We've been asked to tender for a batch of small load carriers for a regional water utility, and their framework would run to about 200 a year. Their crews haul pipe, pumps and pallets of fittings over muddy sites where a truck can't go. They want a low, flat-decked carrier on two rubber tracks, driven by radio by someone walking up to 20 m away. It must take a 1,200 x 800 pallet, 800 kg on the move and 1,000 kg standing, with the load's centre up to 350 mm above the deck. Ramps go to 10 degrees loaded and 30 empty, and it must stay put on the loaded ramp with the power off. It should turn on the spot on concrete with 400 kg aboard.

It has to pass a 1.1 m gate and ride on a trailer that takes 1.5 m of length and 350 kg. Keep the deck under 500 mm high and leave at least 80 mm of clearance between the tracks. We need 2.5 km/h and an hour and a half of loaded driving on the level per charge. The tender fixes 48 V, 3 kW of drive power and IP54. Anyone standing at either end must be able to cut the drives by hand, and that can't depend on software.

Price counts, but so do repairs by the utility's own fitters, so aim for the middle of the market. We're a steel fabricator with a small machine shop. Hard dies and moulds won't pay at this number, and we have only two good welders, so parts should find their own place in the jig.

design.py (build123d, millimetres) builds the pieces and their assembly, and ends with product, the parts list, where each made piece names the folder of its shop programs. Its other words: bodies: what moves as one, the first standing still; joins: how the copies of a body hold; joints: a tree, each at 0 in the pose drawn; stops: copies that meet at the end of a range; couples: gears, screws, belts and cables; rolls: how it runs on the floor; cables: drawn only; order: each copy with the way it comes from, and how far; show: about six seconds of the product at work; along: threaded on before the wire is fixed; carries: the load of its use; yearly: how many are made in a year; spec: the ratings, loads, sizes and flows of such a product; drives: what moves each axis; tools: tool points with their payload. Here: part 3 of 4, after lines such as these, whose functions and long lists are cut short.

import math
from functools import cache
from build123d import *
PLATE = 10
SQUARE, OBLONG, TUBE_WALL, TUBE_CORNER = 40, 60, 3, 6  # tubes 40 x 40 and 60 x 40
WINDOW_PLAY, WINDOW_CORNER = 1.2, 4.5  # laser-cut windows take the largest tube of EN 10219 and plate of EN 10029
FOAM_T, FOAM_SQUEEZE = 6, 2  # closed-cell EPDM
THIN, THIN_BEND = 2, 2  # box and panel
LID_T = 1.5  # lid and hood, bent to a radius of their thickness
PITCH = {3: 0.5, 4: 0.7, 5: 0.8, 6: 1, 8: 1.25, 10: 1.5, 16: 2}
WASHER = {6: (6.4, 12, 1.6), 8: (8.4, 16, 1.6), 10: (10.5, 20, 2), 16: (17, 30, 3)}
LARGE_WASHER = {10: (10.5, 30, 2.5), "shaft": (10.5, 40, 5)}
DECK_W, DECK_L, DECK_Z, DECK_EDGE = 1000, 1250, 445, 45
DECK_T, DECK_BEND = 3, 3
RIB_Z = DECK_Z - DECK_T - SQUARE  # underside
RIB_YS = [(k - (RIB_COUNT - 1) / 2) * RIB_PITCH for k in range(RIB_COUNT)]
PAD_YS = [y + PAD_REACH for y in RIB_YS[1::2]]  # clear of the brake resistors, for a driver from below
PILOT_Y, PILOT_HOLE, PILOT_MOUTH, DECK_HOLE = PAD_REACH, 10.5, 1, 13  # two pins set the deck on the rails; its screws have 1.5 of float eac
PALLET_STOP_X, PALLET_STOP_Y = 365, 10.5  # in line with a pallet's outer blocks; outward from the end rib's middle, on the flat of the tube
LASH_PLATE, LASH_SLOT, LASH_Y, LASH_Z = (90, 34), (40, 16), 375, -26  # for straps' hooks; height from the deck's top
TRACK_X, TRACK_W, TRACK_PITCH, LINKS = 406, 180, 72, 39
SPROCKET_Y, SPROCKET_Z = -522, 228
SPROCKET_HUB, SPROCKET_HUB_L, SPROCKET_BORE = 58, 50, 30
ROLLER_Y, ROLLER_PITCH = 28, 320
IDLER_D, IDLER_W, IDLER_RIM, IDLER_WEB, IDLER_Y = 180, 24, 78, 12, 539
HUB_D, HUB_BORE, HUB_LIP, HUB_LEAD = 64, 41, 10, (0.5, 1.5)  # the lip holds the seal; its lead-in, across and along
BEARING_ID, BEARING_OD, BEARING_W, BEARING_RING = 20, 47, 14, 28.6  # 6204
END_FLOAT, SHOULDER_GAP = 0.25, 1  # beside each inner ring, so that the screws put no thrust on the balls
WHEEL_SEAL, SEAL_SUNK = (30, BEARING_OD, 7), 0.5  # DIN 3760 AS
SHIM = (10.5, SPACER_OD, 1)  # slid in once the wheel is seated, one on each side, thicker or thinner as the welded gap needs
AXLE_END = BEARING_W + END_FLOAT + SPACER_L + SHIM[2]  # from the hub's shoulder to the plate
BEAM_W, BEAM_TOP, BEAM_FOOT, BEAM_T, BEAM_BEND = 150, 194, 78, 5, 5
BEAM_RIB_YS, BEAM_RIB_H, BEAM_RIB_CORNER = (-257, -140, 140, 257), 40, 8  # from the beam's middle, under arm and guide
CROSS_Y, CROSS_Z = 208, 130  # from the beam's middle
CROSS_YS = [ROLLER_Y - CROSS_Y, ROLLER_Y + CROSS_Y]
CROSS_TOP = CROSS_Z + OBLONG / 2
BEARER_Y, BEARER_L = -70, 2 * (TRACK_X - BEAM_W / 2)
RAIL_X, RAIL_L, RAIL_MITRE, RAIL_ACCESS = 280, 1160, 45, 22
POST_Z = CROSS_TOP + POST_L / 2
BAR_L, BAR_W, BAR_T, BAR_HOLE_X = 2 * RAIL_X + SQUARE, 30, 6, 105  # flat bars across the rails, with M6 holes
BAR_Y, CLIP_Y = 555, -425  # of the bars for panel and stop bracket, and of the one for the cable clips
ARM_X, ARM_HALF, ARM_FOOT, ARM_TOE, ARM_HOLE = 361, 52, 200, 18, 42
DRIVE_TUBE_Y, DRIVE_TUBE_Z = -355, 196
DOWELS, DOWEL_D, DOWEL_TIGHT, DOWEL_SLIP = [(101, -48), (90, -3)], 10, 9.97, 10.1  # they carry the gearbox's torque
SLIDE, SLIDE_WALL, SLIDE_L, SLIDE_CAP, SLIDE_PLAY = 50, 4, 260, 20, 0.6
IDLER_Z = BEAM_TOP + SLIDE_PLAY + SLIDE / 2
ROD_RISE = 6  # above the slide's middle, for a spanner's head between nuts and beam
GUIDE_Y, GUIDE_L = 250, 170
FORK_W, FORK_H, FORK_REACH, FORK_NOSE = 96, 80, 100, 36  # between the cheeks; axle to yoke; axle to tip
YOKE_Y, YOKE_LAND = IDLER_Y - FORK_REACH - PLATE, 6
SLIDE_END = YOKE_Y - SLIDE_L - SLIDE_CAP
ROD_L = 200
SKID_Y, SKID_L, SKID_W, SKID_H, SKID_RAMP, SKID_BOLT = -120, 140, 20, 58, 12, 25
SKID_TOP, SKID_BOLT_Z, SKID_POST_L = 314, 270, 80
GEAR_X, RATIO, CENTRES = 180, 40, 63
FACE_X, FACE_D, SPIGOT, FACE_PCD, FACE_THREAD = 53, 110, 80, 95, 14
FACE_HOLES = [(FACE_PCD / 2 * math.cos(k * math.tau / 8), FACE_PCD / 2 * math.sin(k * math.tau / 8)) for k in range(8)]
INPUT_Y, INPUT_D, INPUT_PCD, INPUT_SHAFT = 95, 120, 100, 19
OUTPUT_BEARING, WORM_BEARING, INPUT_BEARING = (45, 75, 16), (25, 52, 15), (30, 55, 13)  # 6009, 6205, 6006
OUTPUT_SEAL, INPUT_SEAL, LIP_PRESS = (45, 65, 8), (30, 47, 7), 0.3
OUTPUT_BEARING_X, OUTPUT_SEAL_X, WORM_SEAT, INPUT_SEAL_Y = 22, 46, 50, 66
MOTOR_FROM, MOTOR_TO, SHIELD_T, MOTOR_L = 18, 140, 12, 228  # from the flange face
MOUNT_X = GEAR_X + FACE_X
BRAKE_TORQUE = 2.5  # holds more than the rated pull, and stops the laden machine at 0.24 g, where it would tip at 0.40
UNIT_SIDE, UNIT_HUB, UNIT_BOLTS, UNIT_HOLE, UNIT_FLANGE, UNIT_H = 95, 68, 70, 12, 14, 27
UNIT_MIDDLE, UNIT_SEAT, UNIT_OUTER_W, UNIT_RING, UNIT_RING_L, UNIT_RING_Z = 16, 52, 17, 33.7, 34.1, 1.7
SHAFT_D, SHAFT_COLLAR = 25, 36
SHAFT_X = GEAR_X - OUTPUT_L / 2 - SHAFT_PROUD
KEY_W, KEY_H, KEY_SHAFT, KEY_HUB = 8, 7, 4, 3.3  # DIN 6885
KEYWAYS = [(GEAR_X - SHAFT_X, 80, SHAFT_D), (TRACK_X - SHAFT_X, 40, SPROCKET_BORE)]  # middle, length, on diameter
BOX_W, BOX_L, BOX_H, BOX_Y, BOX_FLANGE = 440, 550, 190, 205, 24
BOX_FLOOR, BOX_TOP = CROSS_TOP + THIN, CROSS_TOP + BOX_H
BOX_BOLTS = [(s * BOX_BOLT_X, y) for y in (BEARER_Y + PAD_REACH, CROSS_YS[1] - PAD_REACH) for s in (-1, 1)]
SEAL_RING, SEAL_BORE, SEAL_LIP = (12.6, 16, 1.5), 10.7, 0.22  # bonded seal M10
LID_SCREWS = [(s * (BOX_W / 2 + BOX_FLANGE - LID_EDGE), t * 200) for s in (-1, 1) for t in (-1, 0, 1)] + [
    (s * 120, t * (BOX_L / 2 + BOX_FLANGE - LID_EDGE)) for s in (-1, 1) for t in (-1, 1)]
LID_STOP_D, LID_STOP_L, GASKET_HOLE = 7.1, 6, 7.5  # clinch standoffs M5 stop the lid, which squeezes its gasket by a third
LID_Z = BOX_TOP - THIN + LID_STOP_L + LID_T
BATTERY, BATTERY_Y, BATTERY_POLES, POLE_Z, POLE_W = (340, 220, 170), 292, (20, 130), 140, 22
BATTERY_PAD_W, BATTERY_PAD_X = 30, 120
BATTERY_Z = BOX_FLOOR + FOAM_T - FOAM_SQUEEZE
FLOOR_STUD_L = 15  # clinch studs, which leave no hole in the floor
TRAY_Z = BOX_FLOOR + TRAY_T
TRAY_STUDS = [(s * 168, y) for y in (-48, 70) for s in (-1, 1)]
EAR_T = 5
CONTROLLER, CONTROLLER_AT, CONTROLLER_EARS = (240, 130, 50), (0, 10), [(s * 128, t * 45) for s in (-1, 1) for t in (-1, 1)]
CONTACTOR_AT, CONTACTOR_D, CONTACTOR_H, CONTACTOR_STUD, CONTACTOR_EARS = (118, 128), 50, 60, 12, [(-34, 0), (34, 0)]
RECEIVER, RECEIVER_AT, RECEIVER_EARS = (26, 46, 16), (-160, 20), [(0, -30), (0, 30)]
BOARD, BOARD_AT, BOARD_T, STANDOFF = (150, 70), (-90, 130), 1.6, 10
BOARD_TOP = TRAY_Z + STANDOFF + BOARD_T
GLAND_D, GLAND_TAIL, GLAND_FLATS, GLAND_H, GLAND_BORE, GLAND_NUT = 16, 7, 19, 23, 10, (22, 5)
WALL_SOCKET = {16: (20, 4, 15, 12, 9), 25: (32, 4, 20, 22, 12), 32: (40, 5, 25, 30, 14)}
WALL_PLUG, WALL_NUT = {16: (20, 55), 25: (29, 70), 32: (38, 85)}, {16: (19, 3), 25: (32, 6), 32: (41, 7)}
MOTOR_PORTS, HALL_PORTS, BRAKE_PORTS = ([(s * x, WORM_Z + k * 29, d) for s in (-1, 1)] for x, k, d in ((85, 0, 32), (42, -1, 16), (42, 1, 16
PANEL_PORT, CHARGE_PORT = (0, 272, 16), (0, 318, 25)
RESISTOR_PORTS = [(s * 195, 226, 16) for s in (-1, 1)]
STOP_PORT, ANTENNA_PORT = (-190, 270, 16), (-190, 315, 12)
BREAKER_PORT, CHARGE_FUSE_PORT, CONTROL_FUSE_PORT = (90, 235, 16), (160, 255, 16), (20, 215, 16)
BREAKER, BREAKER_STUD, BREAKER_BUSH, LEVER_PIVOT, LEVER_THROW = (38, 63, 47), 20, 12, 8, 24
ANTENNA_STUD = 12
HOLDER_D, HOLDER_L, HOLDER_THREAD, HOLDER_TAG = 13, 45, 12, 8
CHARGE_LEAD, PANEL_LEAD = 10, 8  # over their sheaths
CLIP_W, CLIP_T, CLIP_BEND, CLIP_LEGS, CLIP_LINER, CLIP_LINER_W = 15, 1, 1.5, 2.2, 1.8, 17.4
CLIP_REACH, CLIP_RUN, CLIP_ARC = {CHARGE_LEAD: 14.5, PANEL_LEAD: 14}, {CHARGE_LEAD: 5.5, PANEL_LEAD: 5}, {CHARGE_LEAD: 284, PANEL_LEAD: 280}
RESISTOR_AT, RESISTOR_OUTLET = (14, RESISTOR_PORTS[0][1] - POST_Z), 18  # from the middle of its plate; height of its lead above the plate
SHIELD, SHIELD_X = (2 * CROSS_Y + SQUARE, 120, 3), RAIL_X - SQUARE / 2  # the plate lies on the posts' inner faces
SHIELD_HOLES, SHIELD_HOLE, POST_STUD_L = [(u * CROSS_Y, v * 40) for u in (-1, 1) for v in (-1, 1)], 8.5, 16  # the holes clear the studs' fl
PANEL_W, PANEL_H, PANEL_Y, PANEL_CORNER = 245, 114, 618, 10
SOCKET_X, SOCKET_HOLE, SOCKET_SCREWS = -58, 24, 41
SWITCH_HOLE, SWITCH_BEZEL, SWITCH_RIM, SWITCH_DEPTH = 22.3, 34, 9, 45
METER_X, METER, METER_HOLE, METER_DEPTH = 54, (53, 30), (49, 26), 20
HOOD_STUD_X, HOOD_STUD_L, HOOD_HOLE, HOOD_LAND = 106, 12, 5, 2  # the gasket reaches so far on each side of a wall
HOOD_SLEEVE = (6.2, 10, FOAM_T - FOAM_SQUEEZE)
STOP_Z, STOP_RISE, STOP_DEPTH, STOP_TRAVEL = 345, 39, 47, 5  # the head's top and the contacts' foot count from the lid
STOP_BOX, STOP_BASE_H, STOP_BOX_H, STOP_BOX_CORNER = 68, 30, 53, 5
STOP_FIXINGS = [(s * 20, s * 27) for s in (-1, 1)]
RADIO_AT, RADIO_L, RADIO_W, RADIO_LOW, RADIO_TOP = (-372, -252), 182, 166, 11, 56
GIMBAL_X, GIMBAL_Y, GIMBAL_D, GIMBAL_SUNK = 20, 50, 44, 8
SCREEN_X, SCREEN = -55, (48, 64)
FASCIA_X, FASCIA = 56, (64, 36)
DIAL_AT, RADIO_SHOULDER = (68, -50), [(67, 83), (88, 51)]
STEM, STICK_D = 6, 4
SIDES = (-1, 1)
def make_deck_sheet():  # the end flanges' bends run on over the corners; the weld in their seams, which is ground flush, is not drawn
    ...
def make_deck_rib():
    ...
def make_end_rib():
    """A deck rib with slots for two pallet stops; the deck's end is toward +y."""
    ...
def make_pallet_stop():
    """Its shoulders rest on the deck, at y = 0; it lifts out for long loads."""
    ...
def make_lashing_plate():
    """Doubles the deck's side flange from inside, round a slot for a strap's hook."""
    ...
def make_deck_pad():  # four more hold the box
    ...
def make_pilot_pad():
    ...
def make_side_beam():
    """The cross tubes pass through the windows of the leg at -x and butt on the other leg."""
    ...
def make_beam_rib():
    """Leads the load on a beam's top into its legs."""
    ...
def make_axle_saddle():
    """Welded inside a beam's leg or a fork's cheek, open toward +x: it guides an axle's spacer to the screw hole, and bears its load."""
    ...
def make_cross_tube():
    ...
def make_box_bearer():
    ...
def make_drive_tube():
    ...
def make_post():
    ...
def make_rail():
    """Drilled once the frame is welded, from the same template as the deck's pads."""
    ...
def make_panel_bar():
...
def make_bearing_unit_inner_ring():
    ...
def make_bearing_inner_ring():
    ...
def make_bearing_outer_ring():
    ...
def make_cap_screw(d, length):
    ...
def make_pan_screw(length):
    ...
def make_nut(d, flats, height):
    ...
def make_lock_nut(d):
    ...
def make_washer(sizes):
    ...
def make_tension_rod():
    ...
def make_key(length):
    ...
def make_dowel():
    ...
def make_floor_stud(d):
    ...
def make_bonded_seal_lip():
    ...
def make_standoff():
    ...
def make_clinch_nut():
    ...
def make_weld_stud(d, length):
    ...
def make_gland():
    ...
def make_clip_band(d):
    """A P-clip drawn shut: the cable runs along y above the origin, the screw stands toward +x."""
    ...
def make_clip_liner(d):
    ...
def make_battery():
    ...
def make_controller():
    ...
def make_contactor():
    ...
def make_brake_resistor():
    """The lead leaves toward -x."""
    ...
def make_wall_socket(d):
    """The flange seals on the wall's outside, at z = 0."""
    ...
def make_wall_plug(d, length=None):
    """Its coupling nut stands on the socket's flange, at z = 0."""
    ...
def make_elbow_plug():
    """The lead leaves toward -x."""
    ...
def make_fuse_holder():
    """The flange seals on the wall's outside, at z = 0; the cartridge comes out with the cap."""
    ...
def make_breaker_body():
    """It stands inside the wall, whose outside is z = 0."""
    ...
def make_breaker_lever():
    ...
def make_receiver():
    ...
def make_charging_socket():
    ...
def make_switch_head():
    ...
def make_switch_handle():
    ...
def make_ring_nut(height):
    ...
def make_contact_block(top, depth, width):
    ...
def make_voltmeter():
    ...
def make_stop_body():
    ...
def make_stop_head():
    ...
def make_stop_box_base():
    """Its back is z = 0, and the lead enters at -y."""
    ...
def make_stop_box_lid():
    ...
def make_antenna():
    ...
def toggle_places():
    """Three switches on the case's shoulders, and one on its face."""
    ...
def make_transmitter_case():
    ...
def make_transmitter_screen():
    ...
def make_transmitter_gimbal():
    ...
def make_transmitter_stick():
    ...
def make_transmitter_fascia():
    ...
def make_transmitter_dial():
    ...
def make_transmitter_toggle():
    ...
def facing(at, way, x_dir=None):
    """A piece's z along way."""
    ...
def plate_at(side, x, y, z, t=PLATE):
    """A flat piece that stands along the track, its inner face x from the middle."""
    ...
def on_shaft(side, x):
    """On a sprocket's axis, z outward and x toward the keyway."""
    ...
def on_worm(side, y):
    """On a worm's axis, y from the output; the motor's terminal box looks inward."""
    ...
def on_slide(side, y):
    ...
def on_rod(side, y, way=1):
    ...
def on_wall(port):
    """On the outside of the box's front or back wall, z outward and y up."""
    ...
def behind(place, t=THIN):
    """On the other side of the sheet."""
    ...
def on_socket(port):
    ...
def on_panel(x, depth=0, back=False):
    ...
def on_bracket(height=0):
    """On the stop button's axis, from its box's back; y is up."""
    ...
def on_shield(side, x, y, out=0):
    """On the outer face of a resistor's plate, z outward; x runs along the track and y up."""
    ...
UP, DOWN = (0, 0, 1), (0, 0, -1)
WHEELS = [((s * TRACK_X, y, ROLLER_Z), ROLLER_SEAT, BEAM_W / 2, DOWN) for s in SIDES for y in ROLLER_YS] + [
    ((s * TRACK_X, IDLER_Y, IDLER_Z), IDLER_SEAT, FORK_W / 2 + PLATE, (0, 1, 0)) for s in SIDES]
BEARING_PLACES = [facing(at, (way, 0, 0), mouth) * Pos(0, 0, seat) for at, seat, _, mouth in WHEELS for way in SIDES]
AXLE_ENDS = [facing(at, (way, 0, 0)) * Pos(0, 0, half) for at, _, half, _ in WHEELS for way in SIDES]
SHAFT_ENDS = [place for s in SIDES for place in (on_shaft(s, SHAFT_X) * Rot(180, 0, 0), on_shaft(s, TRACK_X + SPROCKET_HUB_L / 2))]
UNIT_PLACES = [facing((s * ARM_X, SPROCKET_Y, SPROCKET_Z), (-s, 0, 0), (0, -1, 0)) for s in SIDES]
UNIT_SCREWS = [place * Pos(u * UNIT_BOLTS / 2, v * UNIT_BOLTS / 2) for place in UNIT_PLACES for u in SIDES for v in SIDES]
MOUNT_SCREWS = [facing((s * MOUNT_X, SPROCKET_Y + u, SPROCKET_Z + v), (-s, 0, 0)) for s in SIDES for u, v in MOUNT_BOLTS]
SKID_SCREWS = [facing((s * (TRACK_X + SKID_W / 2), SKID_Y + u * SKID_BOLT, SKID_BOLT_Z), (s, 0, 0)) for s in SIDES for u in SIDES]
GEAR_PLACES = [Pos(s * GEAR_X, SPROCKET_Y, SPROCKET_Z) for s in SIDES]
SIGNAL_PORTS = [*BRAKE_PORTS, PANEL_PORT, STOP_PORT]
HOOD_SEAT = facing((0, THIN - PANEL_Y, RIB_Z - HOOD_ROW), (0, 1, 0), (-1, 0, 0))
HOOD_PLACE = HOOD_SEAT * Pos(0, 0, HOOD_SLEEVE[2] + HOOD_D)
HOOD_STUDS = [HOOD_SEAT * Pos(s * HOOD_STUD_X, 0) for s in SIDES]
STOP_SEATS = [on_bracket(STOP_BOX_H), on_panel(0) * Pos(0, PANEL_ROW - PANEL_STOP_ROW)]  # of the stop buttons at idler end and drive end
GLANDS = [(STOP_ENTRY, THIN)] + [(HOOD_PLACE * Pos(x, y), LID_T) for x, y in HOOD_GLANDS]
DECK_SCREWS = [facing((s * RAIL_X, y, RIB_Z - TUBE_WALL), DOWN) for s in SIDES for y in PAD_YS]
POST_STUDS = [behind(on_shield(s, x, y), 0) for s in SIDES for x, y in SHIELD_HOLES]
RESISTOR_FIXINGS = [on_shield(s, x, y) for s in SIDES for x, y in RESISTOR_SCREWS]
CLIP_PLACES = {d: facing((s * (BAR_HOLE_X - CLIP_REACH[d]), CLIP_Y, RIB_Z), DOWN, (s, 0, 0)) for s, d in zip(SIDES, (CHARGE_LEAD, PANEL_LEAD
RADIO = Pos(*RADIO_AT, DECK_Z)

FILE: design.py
NUT_H, THIN_NUT_H, WAVE_T = 14.8, 8, 0.5
NUT_REACH = PLATE / 2 + WASHER[16][2] + NUT_H  # from the abutment's middle
ABUTMENT_FACES = [(ROLLER_Y + way * PLATE / 2, way) for way in (1, -1)]

if __name__ == "__main__":
    rib, pad, beam, cross, post, rail = make_deck_rib(), make_deck_pad(), make_side_beam(), make_cross_tube(), make_post(), make_rail()
    arm, lug, mount, guide, abutment = make_drive_arm(), make_gearbox_lug(), make_gearbox_plate(), make_slide_guide(), make_abutment()
    slide, slide_cap, yoke, cheek, skid_post, skid = make_slide_tube(), make_slide_cap(), make_fork_yoke(), make_fork_cheek(), make_skid_post(), make_skid()
    roller, idler, sprocket, shaft, track = make_roller(), make_idler(), make_sprocket(), make_drive_shaft(), make_track()
    roller_axle, idler_axle, spacer, shaft_washer = make_roller_axle(), make_idler_axle(), make_axle_spacer(), make_shaft_washer()
    inner_ring, outer_ring = make_bearing_inner_ring(), make_bearing_outer_ring()
    case, cover, cap, hub, wheel, worm = make_gearbox_case(), make_gearbox_cover(), make_gearbox_cap(), make_output_hub(), make_worm_wheel(), make_worm()
    screw, washer, nut, lock_nut, stud = map(cache, (make_cap_screw, make_washer, make_nut, make_lock_nut, make_floor_stud))
    socket, plug, lip_seal, unit_ring = map(cache, (make_wall_socket, make_wall_plug, make_lip_seal, make_unit_ring))

    saddle, gland, holder, wall_nut = make_axle_saddle(), make_gland(), make_fuse_holder(), {d: nut(d, *sizes) for d, sizes in WALL_NUT.items()}

    assembly = Compound(children=[
        *[Pos(0, y, CROSS_Z) * cross for y in CROSS_YS],  # Cross tube
        *[Pos(s * TRACK_X, ROLLER_Y, BEAM_TOP) * Rot(0, 0, 90 - 90 * s) * beam for s in SIDES],  # Side beam
        *[facing((s * TRACK_X, ROLLER_Y + y + BEAM_T / 2, BEAM_TOP - BEAM_T), (0, -1, 0)) * make_beam_rib() for s in SIDES for y in BEAM_RIB_YS],  # Beam rib
        *[Pos(s * TRACK_X, ROLLER_Y + WINDOW_PLAY / 2, BEAM_TOP - BEAM_T - PLATE) * make_abutment_foot() for s in SIDES],  # Abutment foot
        Pos(0, BEARER_Y, CROSS_TOP - SQUARE / 2) * make_box_bearer(),  # Box bearer-1
        *[Pos(x, y, CROSS_TOP - PLATE) * pad for x, y in BOX_BOLTS],  # Box pad
        Pos(0, DRIVE_TUBE_Y, DRIVE_TUBE_Z) * make_drive_tube(),  # Drive tube-1
        *[Pos(s * RAIL_X, y, POST_Z) * Rot(0, 90 * s, 0) * post for s in SIDES for y in CROSS_YS],  # Post
        *[Pos(s * RAIL_X, 0, RIB_Z - OBLONG / 2) * rail for s in SIDES],  # Rail
        *[Pos(0, y, RIB_Z + BAR_T / 2) * make_panel_bar() for y in (-BAR_Y, CLIP_Y, BAR_Y)],  # Panel bar
        on_bracket() * make_stop_bracket(),  # Stop bracket-1
        *[plate_at(s, ARM_X, SPROCKET_Y, SPROCKET_Z) * arm for s in SIDES],  # Drive arm
        *[plate_at(s, MOUNT_X + PLATE, SPROCKET_Y, SPROCKET_Z) * lug for s in SIDES],  # Gearbox lug
        *[Pos(s * TRACK_X, GUIDE_Y, BEAM_TOP + GUIDE_H) * guide for s in SIDES],  # Slide guide
        *[facing((s * TRACK_X, ROLLER_Y + PLATE / 2, BEAM_TOP), (0, -1, 0)) * abutment for s in SIDES],  # Abutment
        *[plate_at(s, TRACK_X - SKID_W / 2 - PLATE, SKID_Y, BEAM_TOP) * skid_post for s in SIDES],  # Skid post
        *[plate_at(s, TRACK_X - SKID_W / 2, SKID_Y, SKID_TOP, SKID_W) * skid for s in SIDES],  # Skid
        *[place * washer(WASHER[8]) for place in SKID_SCREWS],  # Skid washer
        *[place * Pos(0, 0, WASHER[8][2]) * screw(8, 30) for place in SKID_SCREWS],  # Skid screw

        Pos(0, 0, DECK_Z) * make_deck_sheet(),  # Deck sheet-1
        *[Pos(0, y, RIB_Z + SQUARE / 2) * rib for y in RIB_YS[1:-1]],  # Deck rib
        *[Pos(0, s * RIB_YS[-1], RIB_Z + SQUARE / 2) * Rot(0, 0, 90 - 90 * s) * make_end_rib() for s in SIDES],  # End rib
        *[plate_at(s, DECK_W / 2 - DECK_T - BEAM_T, t * LASH_Y, DECK_Z + LASH_Z, BEAM_T) * make_lashing_plate() for s in SIDES for t in SIDES],  # Lashing plate
        *[facing((s * PALLET_STOP_X, t * (RIB_YS[-1] + PALLET_STOP_Y) + BEAM_T / 2, DECK_Z), (0, -1, 0)) * make_pallet_stop() for s in SIDES for t in SIDES],  # Pallet stop
        *[Pos(s * RAIL_X, y, RIB_Z) * pad for s in SIDES for y in PAD_YS],  # Deck pad
        *[Pos(s * RAIL_X, PILOT_Y, RIB_Z) * make_pilot_pad() for s in SIDES],  # Pilot pad
        *[Pos(s * RAIL_X, PILOT_Y, RIB_Z - PLATE) * make_dowel() for s in SIDES],  # Deck pin
        *[place * washer(WASHER[10]) for place in DECK_SCREWS],  # Deck washer
        *[place * Pos(0, 0, WASHER[10][2]) * screw(10, 16) for place in DECK_SCREWS],  # Deck screw

        *[Pos(s * TRACK_X, 0, 0) * track for s in SIDES],  # Track
        *[facing(at, (1, 0, 0)) * roller for at, *_ in WHEELS[:6]],  # Roller
        *[facing(at, (1, 0, 0)) * roller_axle for at, *_ in WHEELS[:6]],  # Roller axle
        *[facing(at, (1, 0, 0)) * idler for at, *_ in WHEELS[6:]],  # Idler
        *[facing(at, (1, 0, 0)) * idler_axle for at, *_ in WHEELS[6:]],  # Idler axle
        *[place * inner_ring for place in BEARING_PLACES],  # Wheel bearing inner ring
        *[place * outer_ring for place in BEARING_PLACES],  # Wheel bearing outer ring
        *[place * Pos(0, 0, BEARING_W + HUB_LIP - SEAL_SUNK - WHEEL_SEAL[2]) * lip_seal(*WHEEL_SEAL, True) for place in BEARING_PLACES],  # Wheel seal
        *[place * Pos(0, 0, BEARING_W + END_FLOAT) * spacer for place in BEARING_PLACES],  # Axle spacer
        *[place * Pos(0, 0, AXLE_END - SHIM[2]) * washer(SHIM) for place in BEARING_PLACES],  # Axle shim
        *[place * Pos(0, 0, AXLE_END - BEAM_T) * saddle for place in BEARING_PLACES],  # Axle saddle
        *[place * washer(LARGE_WASHER[10]) for place in AXLE_ENDS],  # Axle washer
        *[place * Pos(0, 0, LARGE_WASHER[10][2]) * screw(10, 30) for place in AXLE_ENDS],  # Axle screw

        *[on_slide(s, SLIDE_END + SLIDE_CAP) * slide for s in SIDES],  # Slide tube
        *[on_slide(s, SLIDE_END) * slide_cap for s in SIDES],  # Slide cap
        *[on_slide(s, YOKE_Y) * yoke for s in SIDES],  # Fork yoke
        *[plate_at(s, x, IDLER_Y, IDLER_Z) * cheek for s in SIDES for x in (TRACK_X - FORK_W / 2 - PLATE, TRACK_X + FORK_W / 2)],  # Fork cheek
        *[on_rod(s, SLIDE_END + SLIDE_CAP) * make_tension_rod() for s in SIDES],  # Tension rod
        *[on_rod(s, SLIDE_END, -1) * nut(16, 24, THIN_NUT_H) for s in SIDES],  # Jam nut
        *[on_rod(s, y, way) * washer(WASHER[16]) for s in SIDES for y, way in ABUTMENT_FACES],  # Tension washer
        *[on_rod(s, ROLLER_Y - PLATE / 2 - WASHER[16][2], -1) * washer((*WASHER[16][:2], WAVE_T)) for s in SIDES],  # Wave washer
        *[on_rod(s, y + way * (WASHER[16][2] + WAVE_T * (way < 0)), way) * nut(16, 24, NUT_H) for s in SIDES for y, way in ABUTMENT_FACES],  # Tension nut

        *[place * make_bearing_unit_housing() for place in UNIT_PLACES],  # Bearing unit housing
        *[place * Pos(0, 0, UNIT_MIDDLE) * make_bearing_unit_outer_ring() for place in UNIT_PLACES],  # Bearing unit outer ring
        *[on_shaft(s, ARM_X - UNIT_RING_Z) * Rot(180, 0, 0) * make_bearing_unit_inner_ring() for s in SIDES],  # Bearing unit inner ring
        *[behind(place, PLATE) * washer(WASHER[10]) for place in UNIT_SCREWS],  # Bearing unit washer
        *[behind(place, PLATE + WASHER[10][2]) * screw(10, 40) for place in UNIT_SCREWS],  # Bearing unit screw
        *[place * Pos(0, 0, UNIT_FLANGE) * lock_nut(10) for place in UNIT_SCREWS],  # Bearing unit nut
        *[on_shaft(s, SHAFT_X) * shaft for s in SIDES],  # Drive shaft
        *[on_shaft(s, GEAR_X) * Pos(SHAFT_D / 2 - KEY_SHAFT, 0, 0) * Rot(0, 90, 0) * make_key(KEYWAYS[0][1]) for s in SIDES],  # Gearbox key
        *[on_shaft(s, TRACK_X) * Pos(SPROCKET_BORE / 2 - KEY_SHAFT, 0, 0) * Rot(0, 90, 0) * make_key(KEYWAYS[1][1]) for s in SIDES],  # Sprocket key
        *[on_shaft(s, TRACK_X) * sprocket for s in SIDES],  # Sprocket
        *[place * shaft_washer for place in SHAFT_ENDS],  # Shaft washer
        *[place * Pos(0, 0, LARGE_WASHER["shaft"][2]) * screw(10, 25) for place in SHAFT_ENDS],  # Shaft screw
        *[plate_at(s, MOUNT_X, SPROCKET_Y, SPROCKET_Z) * mount for s in SIDES],  # Gearbox plate
        *[facing((s * MOUNT_X, SPROCKET_Y + u, SPROCKET_Z + v), (s, 0, 0)) * make_dowel() for s in SIDES for u, v in DOWELS],  # Dowel
        *[place * screw(10, 20) for place in MOUNT_SCREWS],  # Mount screw
        *[facing((s * (MOUNT_X + PLATE), SPROCKET_Y + u, SPROCKET_Z + v), (s, 0, 0)) * screw(8, 20) for s in SIDES for u, v in FACE_HOLES],  # Gearbox screw

        *[place * case for place in GEAR_PLACES],  # Gearbox case
        *[place * cover for place in GEAR_PLACES],  # Gearbox cover
        *[on_worm(s, -WORM_SEAT - WORM_BEARING[2]) * Rot(180, 0, 0) * cap for s in SIDES],  # Gearbox cap
        *[on_shaft(s, GEAR_X) * hub for s in SIDES],  # Output hub
        *[on_shaft(s, GEAR_X) * wheel for s in SIDES],  # Worm wheel
        *[on_worm(s, 0) * worm for s in SIDES],  # Worm
        *[place * facing((way * OUTPUT_BEARING_X, 0, 0), (way, 0, 0)) * unit_ring(*OUTPUT_BEARING) for place in GEAR_PLACES for way in SIDES],  # Output bearing
        *[place * facing((way * OUTPUT_SEAL_X, 0, 0), (way, 0, 0)) * lip_seal(*OUTPUT_SEAL) for place in GEAR_PLACES for way in SIDES],  # Output seal
        *[on_worm(s, -WORM_SEAT - WORM_BEARING[2]) * unit_ring(*WORM_BEARING) for s in SIDES],  # Worm bearing
        *[on_worm(s, WORM_SEAT) * unit_ring(*INPUT_BEARING) for s in SIDES],  # Input bearing
        *[on_worm(s, INPUT_SEAL_Y) * lip_seal(*INPUT_SEAL) for s in SIDES],  # Input seal
        *[on_worm(s, INPUT_Y) * make_motor_flange() for s in SIDES],  # Motor flange
        *[on_worm(s, INPUT_Y) * make_motor_housing() for s in SIDES],  # Motor housing
        *[on_worm(s, INPUT_Y) * make_motor_stator() for s in SIDES],  # Motor stator
        *[on_worm(s, INPUT_Y) * make_motor_rotor() for s in SIDES],  # Motor rotor
        *[on_worm(s, INPUT_Y) * make_motor_shield() for s in SIDES],  # Motor shield
        *[on_worm(s, INPUT_Y + z - BEARING_W) * unit_ring(BEARING_ID, BEARING_OD, BEARING_W) for s in SIDES for z in (MOTOR_FROM, MOTOR_TO + SHIELD_T)],  # Motor bearing
        *[on_worm(s, INPUT_Y + MOTOR_TO - BOARD_T) * make_hall_board() for s in SIDES],  # Hall board
        *[on_worm(s, INPUT_Y + MOTOR_TO + SHIELD_T) * make_motor_brake() for s in SIDES],  # Motor brake
        *[on_worm(s, INPUT_Y) * make_motor_cowl() for s in SIDES],  # Motor cowl

        Pos(0, BOX_Y, CROSS_TOP) * make_battery_box(),  # Battery box-1
        *[Pos(x, y, BOX_FLOOR) * washer(SEAL_RING) for x, y in BOX_BOLTS],  # Bonded seal ring
        *[Pos(x, y, BOX_FLOOR) * make_bonded_seal_lip() for x, y in BOX_BOLTS],  # Bonded seal lip
        *[Pos(x, y, BOX_FLOOR + SEAL_RING[2]) * screw(10, 16) for x, y in BOX_BOLTS],  # Box screw
        *[Pos(x, y, CROSS_TOP) * stud(5) for x, y in TRAY_STUDS],  # Plate stud
        *[Pos(x, y, CROSS_TOP) * stud(6) for x, y in STRAP_STUDS],  # Strap stud
        *[Pos(x, BOX_Y + y, BOX_TOP - THIN) * washer((5, LID_STOP_D, LID_STOP_L)) for x, y in LID_SCREWS],  # Lid standoff
        *[on_wall(port) * socket(port[2]) for port in MOTOR_PORTS],  # Power socket
        *[behind(on_wall(port)) * wall_nut[port[2]] for port in MOTOR_PORTS],  # Power socket nut
        *[on_socket(port) * plug(port[2]) for port in MOTOR_PORTS],  # Power plug
        *[on_wall(port) * socket(port[2]) for port in HALL_PORTS],  # Hall socket
        *[behind(on_wall(port)) * wall_nut[port[2]] for port in HALL_PORTS],  # Hall socket nut
        *[on_socket(port) * plug(port[2]) for port in HALL_PORTS],  # Hall plug
        *[on_wall(port) * socket(port[2]) for port in SIGNAL_PORTS],  # Signal socket
        *[behind(on_wall(port)) * wall_nut[port[2]] for port in SIGNAL_PORTS],  # Signal socket nut
        *[on_socket(port) * plug(port[2]) for port in (*BRAKE_PORTS, PANEL_PORT)],  # Signal plug
        on_socket(STOP_PORT) * make_elbow_plug(),  # Elbow plug-1
        *[on_wall(port) * socket(port[2]) for port in RESISTOR_PORTS],  # Resistor socket
        *[behind(on_wall(port)) * wall_nut[port[2]] for port in RESISTOR_PORTS],  # Resistor socket nut
        *[on_socket(port) * plug(port[2]) for port in RESISTOR_PORTS],  # Resistor plug
        on_wall(ANTENNA_PORT) * make_antenna(),  # Antenna-1
        behind(on_wall(ANTENNA_PORT)) * nut(ANTENNA_PORT[2], 17, 4),  # Antenna nut-1
        on_wall(CHARGE_PORT) * socket(CHARGE_PORT[2]),  # Charge line socket-1
        behind(on_wall(CHARGE_PORT)) * wall_nut[CHARGE_PORT[2]],  # Charge line socket nut-1
        on_socket(CHARGE_PORT) * plug(CHARGE_PORT[2]),  # Charge line plug-1
        on_wall(BREAKER_PORT) * make_breaker_body(),  # Breaker body-1
        on_wall(BREAKER_PORT) * Pos(0, 0, LEVER_PIVOT) * Rot(-LEVER_THROW / 2, 0, 0) * make_breaker_lever(),  # Breaker lever-1
        on_wall(BREAKER_PORT) * wall_nut[BREAKER_PORT[2]],  # Breaker nut-1
        on_wall(CHARGE_FUSE_PORT) * holder,  # Charge fuse holder-1
        behind(on_wall(CHARGE_FUSE_PORT)) * wall_nut[CHARGE_FUSE_PORT[2]],  # Charge fuse holder nut-1
        on_wall(CONTROL_FUSE_PORT) * holder,  # Control fuse holder-1
        behind(on_wall(CONTROL_FUSE_PORT)) * wall_nut[CONTROL_FUSE_PORT[2]],  # Control fuse holder nut-1
        *[place * gland for place, _ in GLANDS],  # Gland
        *[behind(place, t) * nut(GLAND_D, *GLAND_NUT) for place, t in GLANDS],  # Gland nut
        Pos(0, 0, BOX_FLOOR) * make_mounting_plate(),  # Mounting plate-1
        *[Pos(x, y, TRAY_Z) * lock_nut(5) for x, y in TRAY_STUDS],  # Plate nut
        Pos(*CONTROLLER_AT, TRAY_Z) * make_controller(),  # Motor controller-1
        Pos(*CONTACTOR_AT, TRAY_Z) * make_contactor(),  # Contactor-1
        Pos(*RECEIVER_AT, TRAY_Z) * make_receiver(),  # Receiver-1
        *[Pos(x, y, TRAY_Z + EAR_T) * screw(4, 10) for x, y in EAR_SCREWS],  # Ear screw
        *[Pos(x, y, TRAY_Z) * make_standoff() for x, y in BOARD_SCREWS],  # Standoff
        Pos(*BOARD_AT, TRAY_Z + STANDOFF) * make_interface_board(),  # Interface board-1
        *[Pos(x, y, BOARD_TOP) * screw(3, 6) for x, y in BOARD_SCREWS],  # Board screw
        *[Pos(s * BATTERY_PAD_X, BATTERY_Y, BOX_FLOOR) * make_battery_pad() for s in SIDES],  # Battery pad
        Pos(0, BATTERY_Y, BATTERY_Z) * make_battery(),  # Battery-1
        Pos(0, BATTERY_Y, BOX_FLOOR) * make_battery_strap(),  # Battery strap-1
        *[Pos(x, y, BOX_FLOOR + DECK_T) * lock_nut(6) for x, y in STRAP_STUDS],  # Strap nut
        Pos(0, BOX_Y, BOX_TOP - FOAM_SQUEEZE / 2) * make_lid_gasket(),  # Lid gasket-1
        Pos(0, BOX_Y, LID_Z) * make_box_lid(),  # Box lid-1
        *[Pos(x, BOX_Y + y, LID_Z) * screw(5, 8) for x, y in LID_SCREWS],  # Lid screw

        *[plate_at(s, SHIELD_X - SHIELD[2], ROLLER_Y, POST_Z, SHIELD[2]) * make_resistor_plate() for s in SIDES],  # Resistor plate
        *[place * make_weld_stud(6, POST_STUD_L) for place in POST_STUDS],  # Post stud
        *[place * Pos(0, 0, SHIELD[2]) * washer(WASHER[6]) for place in POST_STUDS],  # Post washer
        *[place * Pos(0, 0, SHIELD[2] + WASHER[6][2]) * lock_nut(6) for place in POST_STUDS],  # Post nut
        *[behind(place, SHIELD[2]) * make_clinch_nut() for place in RESISTOR_FIXINGS],  # Resistor nut
        *[on_shield(s, *RESISTOR_AT) * make_brake_resistor() for s in SIDES],  # Brake resistor
        *[place * Pos(0, 0, EAR_T) * screw(4, 12) for place in RESISTOR_FIXINGS],  # Resistor screw

        Pos(0, -PANEL_Y, RIB_Z) * make_control_panel(),  # Control panel-1
        *[facing((s * BAR_HOLE_X, -BAR_Y, RIB_Z - THIN), DOWN) * screw(6, 8) for s in SIDES],  # Panel screw
        *[place * make_weld_stud(4, HOOD_STUD_L) for place in HOOD_STUDS],  # Hood stud
        *[place * washer(HOOD_SLEEVE) for place in HOOD_STUDS],  # Hood sleeve
        HOOD_SEAT * Pos(0, 0, -FOAM_SQUEEZE / 2) * make_hood_gasket(),  # Hood gasket-1
        HOOD_PLACE * make_panel_hood(),  # Panel hood-1
        *[place * Pos(0, 0, HOOD_SLEEVE[2] + LID_T) * lock_nut(4) for place in HOOD_STUDS],  # Hood nut
        CLIP_PLACES[CHARGE_LEAD] * make_clip_band(CHARGE_LEAD),  # Charge clip band-1
        CLIP_PLACES[CHARGE_LEAD] * make_clip_liner(CHARGE_LEAD),  # Charge clip liner-1
        CLIP_PLACES[PANEL_LEAD] * make_clip_band(PANEL_LEAD),  # Clip band-1
        CLIP_PLACES[PANEL_LEAD] * make_clip_liner(PANEL_LEAD),  # Clip liner-1
        *[place * Pos(CLIP_REACH[d], 0, CLIP_LEGS) * screw(6, 8) for d, place in CLIP_PLACES.items()],  # Clip screw
        on_panel(SOCKET_X) * make_charging_socket(),  # Charging socket-1
        *[on_panel(SOCKET_X + s * SOCKET_SCREWS / 2, -3) * make_pan_screw(12) for s in SIDES],  # Socket screw
        *[on_panel(SOCKET_X + s * SOCKET_SCREWS / 2, THIN, True) * lock_nut(4) for s in SIDES],  # Socket nut
        on_panel(0) * make_switch_head(),  # Main switch head-1
        on_panel(0) * make_switch_handle(),  # Main switch handle-1
        on_panel(0) * make_ring_nut(5),  # Main switch nut-1
        on_panel(0) * Rot(0, 0, 90) * make_contact_block(16, SWITCH_DEPTH, 10),  # Main switch contacts-1
        on_panel(METER_X) * make_voltmeter(),  # Voltmeter-1
        on_bracket() * make_stop_box_base(),  # Stop box base-1
        *[on_bracket(THIN) * Pos(x, y) * screw(4, 8) for x, y in STOP_FIXINGS],  # Stop box screw
        on_bracket(STOP_BASE_H) * make_stop_box_lid(),  # Stop box lid-1
        *[place * make_stop_body() for place in STOP_SEATS],  # Stop button body
        *[place * make_stop_head() for place in STOP_SEATS],  # Stop button head
        *[place * make_ring_nut(6) for place in STOP_SEATS],  # Stop button nut
        *[place * Rot(0, 0, 90) * make_contact_block(13, STOP_DEPTH, 20) for place in STOP_SEATS],  # Stop button contacts

        RADIO * make_transmitter_case(),  # Transmitter case-1
        RADIO * Pos(SCREEN_X, 0, RADIO_TOP - 2) * make_transmitter_screen(),  # Transmitter screen-1
        *[RADIO * Pos(GIMBAL_X, s * GIMBAL_Y, RADIO_TOP - GIMBAL_SUNK) * make_transmitter_gimbal() for s in SIDES],  # Transmitter gimbal
        *[RADIO * Pos(GIMBAL_X, s * GIMBAL_Y, RADIO_TOP - GIMBAL_SUNK + 5) * make_transmitter_stick() for s in SIDES],  # Transmitter stick
        RADIO * Pos(FASCIA_X, 0, RADIO_TOP) * make_transmitter_fascia(),  # Transmitter fascia-1
        RADIO * Pos(*DIAL_AT, RADIO_TOP - 4) * make_transmitter_dial(),  # Transmitter dial-1
        *[RADIO * place * make_transmitter_toggle() for place in toggle_places()],  # Transmitter toggle
    ])


# ================================================================ Product

def copies(piece, *numbers):
    return [f"{piece}-{n}" for n in numbers]


def run(piece, first, count):
    return copies(piece, *range(first, first + count))


def of_side(piece, n, count=1):
    """The copies of side n, 1 left or 2 right, where each side has count of them."""
    return run(piece, (n - 1) * count + 1, count)


def each(n, *pieces):
    return [f"{piece}-{n}" for piece in pieces]


def made(name, material, finish, **more):
    return {name: {"folder": name.lower().replace(" ", "_"), "material": material, "finish": finish, **more}}


def unit(bought, parts):
    return {name: {"bought": bought, "material": material, "finish": finish, "grams": grams, **(more[0] if more else {})}
            for name, (material, finish, grams, *more) in parts.items()}


def thread(male, d, start, stop, pitch=None):
    start, stop = ([0, 0, p] if not isinstance(p, (list, tuple)) else list(p) for p in (start, stop))
    return {"male": male, "d": d, "pitch": pitch or PITCH[d], "from": start, "to": stop}


def face_threads(way):
    return {"threads": [thread(False, 8, (way * FACE_X, u, v), (way * (FACE_X - FACE_THREAD), u, v)) for u, v in FACE_HOLES]}


def wall_nut_of(d, grams):
    return "pa6", "black plastic", grams, {"threads": [thread(False, d, 0, WALL_NUT[d][1], 1.5)]}

def wall_socket(name, d, kind, grams):
    _, height, tail, nose, reach = WALL_SOCKET[d]
    return unit(f"sealed panel connector, {kind}, IP67", {
        f"{name} socket": ("pa6", "black plastic", grams[0], {"threads": [thread(True, d, 0, -tail, 1.5), thread(True, nose, height, height + reach, 1)]}),
        f"{name} socket nut": wall_nut_of(d, grams[1])})


def wall_plug(name, d, kind, grams):
    *_, nose, reach = WALL_SOCKET[d]
    return unit(f"sealed cable plug, {kind}, IP67", {f"{name} plug": ("pa6", "black plastic", grams, {"threads": [thread(False, nose, 0, reach + 1, 1)]})})


def put(pieces, way=None, travel=None, **more):
    step = {"put": pieces if isinstance(pieces, list) else [pieces], **more}
    return step | ({"from": list(way), "travel": travel} if way else {})


def group(name, steps, way=None, travel=None, **more):
    return [{"group": name, "steps": steps}, put("@" + name, way, travel, **more)]


STEEL, FRAME_PAINT, DECK_PAINT, PANEL_PAINT = "mild steel S235", "#45475f paint", "#f03a22 paint", "#55566a paint"
CASE_PAINT, BLACK_SCREW = "#b4bac3 paint", "blackened steel"
GEAR_MOTOR = f"worm gearbox NMRV063 40:1 with brushless motor 48 V 1.5 kW 3000 rpm, Hall sensors, thermistor and {BRAKE_TORQUE} N m spring brake 48 V"
FRAME_PIECES = ["Cross tube", "Side beam", "Beam rib", "Box bearer", "Drive tube", "Post", "Rail", "Panel bar", "Drive arm", "Gearbox lug", "Slide guide",
                "Abutment", "Abutment foot", "Axle saddle", "Skid post", "Slide tube", "Slide cap", "Fork yoke", "Fork cheek", "Gearbox plate", "Stop bracket"]
pieces = {}
for name in FRAME_PIECES:
    pieces |= made(name, STEEL, FRAME_PAINT)
for name in ("Deck sheet", "Deck rib", "End rib", "Deck pad", "Pilot pad", "Lashing plate", "Pallet stop"):
    pieces |= made(name, STEEL, DECK_PAINT)
pieces["Box pad"] = pieces["Deck pad"] | {"finish": FRAME_PAINT}
for name in ("Battery box", "Box lid", "Control panel", "Panel hood", "Battery strap"):
    pieces |= made(name, "steel DC01", PANEL_PAINT)
for name, material, finish in (
        ("Roller", "cast iron", FRAME_PAINT), ("Idler", "cast iron", FRAME_PAINT), ("Sprocket", "alloy steel 42CrMo4", "#26262b paint"),
        ("Drive shaft", "alloy steel 42CrMo4", "bright steel"), ("Roller axle", "steel C45", "zinc steel"), ("Idler axle", "steel C45", "zinc steel"),
        ("Axle spacer", "steel C45", "zinc steel"), ("Shaft washer", STEEL, BLACK_SCREW), ("Skid", "HDPE", "white plastic"),
        ("Lid gasket", "foam", "black rubber"), ("Hood gasket", "foam", "black rubber"), ("Battery pad", "foam", "black rubber"),
        ("Mounting plate", "aluminium 5052-H32", "aluminium"), ("Resistor plate", "aluminium 5052-H32", "aluminium"), ("Interface board", "FR4", "green")):
    pieces |= made(name, material, finish)
pieces["Slide cap"]["threads"] = [thread(False, 16, (0, -ROD_RISE, 0), (0, -ROD_RISE, SLIDE_CAP))]
pieces |= {name: {"bought": size, "finish": "zinc steel"} for name, size in {
    "Skid washer": "ISO7089 M8", "Skid screw": "ISO4762 M8x30", "Deck screw": "ISO4762 M10x16", "Tension rod": f"ROD M16x{ROD_L}", "Jam nut": "ISO4035 M16",
    "Tension washer": "ISO7089 M16", "Wave washer": "DIN137 M16", "Tension nut": "ISO4032 M16", "Bearing unit screw": "ISO4762 M10x40",
    "Bearing unit washer": "ISO7089 M10", "Bearing unit nut": "ISO7040 M10", "Hood nut": "ISO10511 M4",
    "Mount screw": "ISO4762 M10x20", "Box screw": "ISO4762 M10x16", "Plate stud": f"STUD M5x{FLOOR_STUD_L}", "Strap stud": f"STUD M6x{FLOOR_STUD_L}",
    "Lid standoff": f"STANDOFF M5x{LID_STOP_L}", "Plate nut": "ISO7040 M5", "Strap nut": "ISO7040 M6", "Ear screw": "ISO4762 M4x10", "Board screw": "ISO4762 M3x6",
    "Lid screw": "ISO4762 M5x8", "Panel screw": "ISO4762 M6x8", "Clip screw": "ISO4762 M6x8", "Socket screw": "ISO7045 M4x12", "Socket nut": "ISO10511 M4",
    "Deck washer": "ISO7089 M10", "Post washer": "ISO7089 M6", "Post nut": "ISO7040 M6", "Resistor nut": "CLINCH M4",
    "Resistor screw": "ISO4762 M4x12", "Stop box screw": "ISO4762 M4x8"}.items()}
pieces |= {name: {"bought": size} for name, size in {
    "Dowel": f"ISO2338 {DOWEL_D}x{2 * PLATE}", "Deck pin": f"ISO2338 {DOWEL_D}x{2 * PLATE}",
    "Wheel bearing inner ring": "BEARING 6204", "Wheel bearing outer ring": "BEARING 6204"}.items()}
pieces |= {name: {"bought": size, "finish": BLACK_SCREW} for name, size in {
    "Axle screw": "ISO4762 M10x30", "Shaft screw": "ISO4762 M10x25", "Gearbox screw": "ISO4762 M8x20"}.items()}
pieces |= unit("large washer ISO7093 M10, 30 x 2.5, zinc steel", {"Axle washer": ("mild steel", "zinc steel", 12)})
pieces |= unit("shim washer 10.5 x 30 x 1, zinc steel", {"Axle shim": ("steel DC01", "zinc steel", 4.9)})
pieces |= unit("rotary shaft seal 30 x 47 x 7, type AS, nbr", {"Wheel seal": ("rubber NBR", "black rubber", 15.8)})
for name, d, length, grams in (("Hood stud", 4, HOOD_STUD_L, 1.2), ("Post stud", 6, POST_STUD_L, 3.4)):
    pieces |= unit(f"weld stud M{d} x {length}, ISO 13918 PT, steel 4.8, copper plated", {name: ("mild steel", "copper", grams, {"threads": [thread(True, d, 2, length)]})})
pieces |= unit("round spacer M6 x 4, bore 6.2, outside 10, zinc steel", {"Hood sleeve": ("mild steel", "zinc steel", 1.5)})
pieces |= unit("bonded seal M10, 10.7 x 16 x 1.5, nitrile, 400 bar", {
    "Bonded seal ring": ("mild steel", "zinc steel", 0.9), "Bonded seal lip": ("rubber NBR", "black rubber", 0.07)})
pieces |= unit("parallel key DIN6885 A 8 x 7 x 80, steel C45", {"Gearbox key": ("steel C45", "bright steel", 34)})
pieces |= unit("parallel key DIN6885 A 8 x 7 x 40, steel C45", {"Sprocket key": ("steel C45", "bright steel", 17)})
pieces |= unit("rubber track belt 180 x 72 x 39, with steel bars and cords", {"Track": ("rubber NR", "#3f3e45 rubber", 24000)})
pieces |= unit("flanged bearing unit UCF205, shaft 25, bolts 70 apart", {
    "Bearing unit housing": ("cast iron", "#1c6b4a paint", 640), "Bearing unit outer ring": ("bearing steel 100Cr6", "bright steel", 105),
    "Bearing unit inner ring": ("bearing steel 100Cr6", "bright steel", 86)})
pieces |= unit(GEAR_MOTOR, {
    "Gearbox case": ("aluminium A380", CASE_PAINT, 2300, face_threads(1)), "Gearbox cover": ("aluminium A380", CASE_PAINT, 500, face_threads(-1)),
    "Gearbox cap": ("rubber NBR", "#4a4248 rubber", 30), "Output hub": ("cast iron", "bright steel", 1350), "Worm wheel": ("phosphor bronze", "bronze", 900),
    "Worm": ("case-hardening steel 16MnCr5", "bright steel", 590), "Output bearing": ("bearing steel 100Cr6", "bright steel", 245),
    "Output seal": ("rubber NBR", "black rubber", 25), "Worm bearing": ("bearing steel 100Cr6", "bright steel", 128),
    "Input bearing": ("bearing steel 100Cr6", "bright steel", 116), "Input seal": ("rubber NBR", "black rubber", 12),
    "Motor flange": ("aluminium A380", "aluminium", 480), "Motor housing": ("aluminium 6063-T6", "black paint", 850),
    "Motor stator": ("electrical steel M400-50A", "copper", 3400), "Motor rotor": ("steel C45", "bright steel", 2200),
    "Motor shield": ("aluminium A380", "black paint", 270), "Motor bearing": ("bearing steel 100Cr6", "bright steel", 106),
    "Hall board": ("FR4", "green", 15), "Motor brake": ("mild steel", "zinc steel", 900), "Motor cowl": ("PP", "black plastic", 90)})
pieces |= unit(f"cable gland M{GLAND_D} x 1.5, cable to {GLAND_BORE} mm, nylon, IP68", {
    "Gland": ("pa6", "black plastic", 6.4, {"threads": [thread(True, GLAND_D, 0, -GLAND_TAIL, 1.5)]}),
    "Gland nut": ("pa6", "black plastic", 1.3, {"threads": [thread(False, GLAND_D, 0, GLAND_NUT[1], 1.5)]})})
pieces |= wall_socket("Power", 32, "round, 4 pins, 500 V, 50 A, 100 A for seconds", (48, 14)) | wall_plug("Power", 32, "round, 4 pins, straight, 500 V, 50 A", 75)
pieces |= wall_socket("Charge line", 25, "round, 2 pins, 500 V, 30 A", (20, 5)) | wall_plug("Charge line", 25, "round, 2 pins, straight, 500 V, 30 A", 35)
pieces |= wall_socket("Hall", 16, "M12 A, 8 pins, 30 V, 2 A", (15, 2)) | wall_plug("Hall", 16, "M12 A, 8 pins, straight, 30 V, 2 A", 22)
pieces |= wall_socket("Signal", 16, "M12 A, 4 pins, 250 V, 4 A", (15, 2)) | wall_plug("Signal", 16, "M12 A, 4 pins, straight, 250 V, 4 A", 22)
pieces |= wall_socket("Resistor", 16, "M12 T, 4 pins, 63 V, 12 A", (18, 2)) | wall_plug("Resistor", 16, "M12 T, 4 pins, straight, 63 V, 12 A", 28)
pieces |= wall_plug("Elbow", 16, "M12 A, 4 pins, angled, 250 V, 4 A", 25)
pieces |= unit("male-female hexagon standoff M3 x 10 + 5, brass", {
    "Standoff": ("brass", "brass", 2.2, {"threads": [thread(True, 3, 0, -5), thread(False, 3, STANDOFF, STANDOFF - 6)]})})
pieces |= unit(f"P-clip {CHARGE_LEAD} mm, band 15 wide, rubber-lined steel, M6", {
    "Charge clip band": ("mild steel", "zinc steel", 9.3), "Charge clip liner": ("rubber EPDM", "black rubber", 1.5)})
pieces |= unit(f"P-clip {PANEL_LEAD} mm, band 15 wide, rubber-lined steel, M6", {
    "Clip band": ("mild steel", "zinc steel", 8.6), "Clip liner": ("rubber EPDM", "black rubber", 1.3)})
pieces |= unit("LiFePO4 battery pack 48 V 50 Ah, 15 cells, with handles, 150 A protection board and thermistor", {"Battery": ("ABS", "#27519b plastic", 22000)})
pieces |= unit("two-channel brushless motor controller 48 V, 2 x 40 A, 80 A peak each, with brake chopper, precharge input, and one enable and one ready contact for both", {
    "Motor controller": ("aluminium", "aluminium", 1900)})
pieces |= unit("aluminium-clad brake resistor 6.8 ohm 600 W, IP65, with thermal switch and silicone lead", {"Brake resistor": ("aluminium", "aluminium", 1050)})
pieces |= unit("sealed DC contactor 200 A, coil 48 V 6 W", {"Contactor": ("pa6", "black plastic", 400)})
pieces |= unit("sealed toggle circuit breaker and isolator 100 A, 80 V DC, 7.5 kA", {
    "Breaker body": ("pa6", "black plastic", 190, {"threads": [thread(True, BREAKER_PORT[2], 0, BREAKER_BUSH, 1.5)]}),
    "Breaker lever": ("brass", "chrome", 5), "Breaker nut": wall_nut_of(BREAKER_PORT[2], 2)})
for name, (*_, d), amps in (("Charge", CHARGE_FUSE_PORT, 30), ("Control", CONTROL_FUSE_PORT, 3)):
    pieces |= unit(f"sealed panel fuse holder with ceramic fuse {amps} A, 125 V DC, IP67", {
        f"{name} fuse holder": ("pa6", "black plastic", 18, {"threads": [thread(True, d, 0, -HOLDER_THREAD, 1.5)]}), f"{name} fuse holder nut": wall_nut_of(d, 2)})
pieces |= unit("radio receiver 2.4 GHz, 5 V, with fail-safe", {"Receiver": ("ABS", "black plastic", 18)})
pieces |= unit("charging socket 58 V 30 A, keyed, with sprung cap", {"Charging socket": ("pa6", "#3d3138 plastic", 25)})
pieces |= unit("snap-in panel voltmeter 8 to 70 V, LCD, sealed front", {"Voltmeter": ("ABS", "#6d7277 plastic", 22)})
pieces |= unit("panel selector switch 22 mm, 2 positions, maintained, 1 NO, 10 A", {
    "Main switch head": ("zinc", "chrome", 20, {"threads": [thread(True, 22, -THIN, -16, 1.5)]}), "Main switch handle": ("pa6", "black plastic", 7),
    "Main switch nut": ("pa6", "grey plastic", 2.5, {"threads": [thread(False, 22, -THIN, -THIN - 5, 1.5)]}), "Main switch contacts": ("pa6", "grey plastic", 20)})
pieces |= unit("emergency stop button 22 mm, 40 mm head, twist release, 2 NC", {
    "Stop button body": ("pa6", "black plastic", 14, {"threads": [thread(True, 22, -0.5, -13, 1.5)]}), "Stop button head": ("pa6", "red plastic", 14),
    "Stop button nut": ("pa6", "grey plastic", 4, {"threads": [thread(False, 22, -THIN, -THIN - 6, 1.5)]}), "Stop button contacts": ("pa6", "grey plastic", 28)})
pieces |= unit("push-button box 68 x 68 x 53, one 22 mm hole, M16 entry, yellow lid with seal and captive screws, IP65", {
    "Stop box base": ("ABS", "grey plastic", 35), "Stop box lid": ("ABS", "yellow plastic", 30)})
pieces |= unit("sealed puck antenna 2.4 GHz, M12 stud, IP67", {
    "Antenna": ("ABS", "black plastic", 25, {"threads": [thread(True, ANTENNA_PORT[2], 0, -ANTENNA_STUD, 1)]}),
    "Antenna nut": ("brass", "brass", 5, {"threads": [thread(False, ANTENNA_PORT[2], 0, 4, 1)]})})
pieces |= unit("two-stick radio transmitter 2.4 GHz, with its cells", {
    "Transmitter case": ("ABS", "#e2e3ea plastic", 560), "Transmitter screen": ("glass", "#93a9b0 plastic", 15), "Transmitter gimbal": ("pa6", "#55535f plastic", 30),
    "Transmitter stick": ("aluminium", "#d9a032 paint", 4), "Transmitter fascia": ("ABS", "black plastic", 12), "Transmitter dial": ("aluminium", "chrome", 5),
    "Transmitter toggle": ("brass", "chrome", 3, {"threads": [thread(True, STEM, 0, -STEM, 0.75)]})})
pieces["Transmitter case"]["threads"] = [thread(False, STEM, tuple(place.position), tuple((place * Pos(0, 0, -STEM)).position), 0.75) for place in toggle_places()]

LEFT, RIGHT, AHEAD, BEHIND = (-1, 0, 0), (1, 0, 0), (0, 1, 0), (0, -1, 0)
bodies, joints, couples, joins, drives, stops = {"frame": ["Cross tube-1"]}, [], [], [], [], []


def welds(pairs):
    return [[a, b, "weld"] for a, b in pairs]


def wheel_group(wheel, axle, k):
    """Wheel k with its bearings, axle, seals and spacers; the hub is packed with grease."""
    first, second = (each(2 * k + way, "Wheel bearing outer ring", "Wheel bearing inner ring") for way in (-1, 0))
    joins.extend([copy, wheel, "press"] for piece in ("Wheel bearing outer ring", "Wheel seal") for copy in of_side(piece, k, 2))
    return [put(wheel), put(first, LEFT, 45), put(axle, RIGHT, 150), put(second, RIGHT, 45),
            *[put(piece, way, 30) for end, way in ((-1, LEFT), (0, RIGHT)) for piece in each(2 * k + end, "Wheel seal", "Axle spacer")]]


def screwed(screws, way, travel=40, washers=None):
    return ([put(washers, way, travel)] if washers else []) + [put(screws, way, travel)]


def axle_screws(*wheels):
    shims = put([copy for k in wheels for copy in of_side("Axle shim", k, 2)], WHEELS[wheels[0] - 1][3], 60)
    return [shims] + [step for end, way in ((-1, LEFT), (0, RIGHT))
                      for step in screwed(copies("Axle screw", *[2 * k + end for k in wheels]), way, 30, copies("Axle washer", *[2 * k + end for k in wheels]))]


def beam_group(n, way):
    return group(f"beam {n}", [put(f"Side beam-{n}"), put([f"Abutment foot-{n}", *of_side("Beam rib", n, len(BEAM_RIB_YS))], DOWN, 120),
                               put(of_side("Axle saddle", n, 6), DOWN, 60)], way, 200)


# The frame is MIG welded in a jig, whose pins set the saddles on the axle holes and the lugs in line with the arms;
# the deck's ribs are stitch welded, the studs by discharge, those on the posts through a template once the frame is welded.
# Screws in tapped holes go in with medium thread locker, and the black ones are zinc flake coated; no join or finish says so
order = [put(copies("Cross tube", 1, 2)), *beam_group(1, LEFT), put("Box bearer-1", RIGHT, 30), *beam_group(2, RIGHT), put("Drive arm-1", UP, 30),
         *group("drive tube", [put("Drive tube-1"), put("Gearbox lug-1", LEFT, 140), put("Gearbox lug-2", RIGHT, 140)], RIGHT, 10), put("Drive arm-2", UP, 120),
         put(copies("Slide guide", 1, 2) + copies("Abutment", 1, 2) + copies("Skid post", 1, 2), UP, 30), put(run("Box pad", 1, 4), UP, 30),
         put(run("Post", 1, 4), UP, 30), put(copies("Rail", 1, 2), UP, 30), put(run("Panel bar", 1, 3), UP, 30), put("Stop bracket-1", DOWN, 30),
         put(of_side("Post stud", 1, 4), RIGHT, 30), put(of_side("Post stud", 2, 4), LEFT, 30)]
late = []
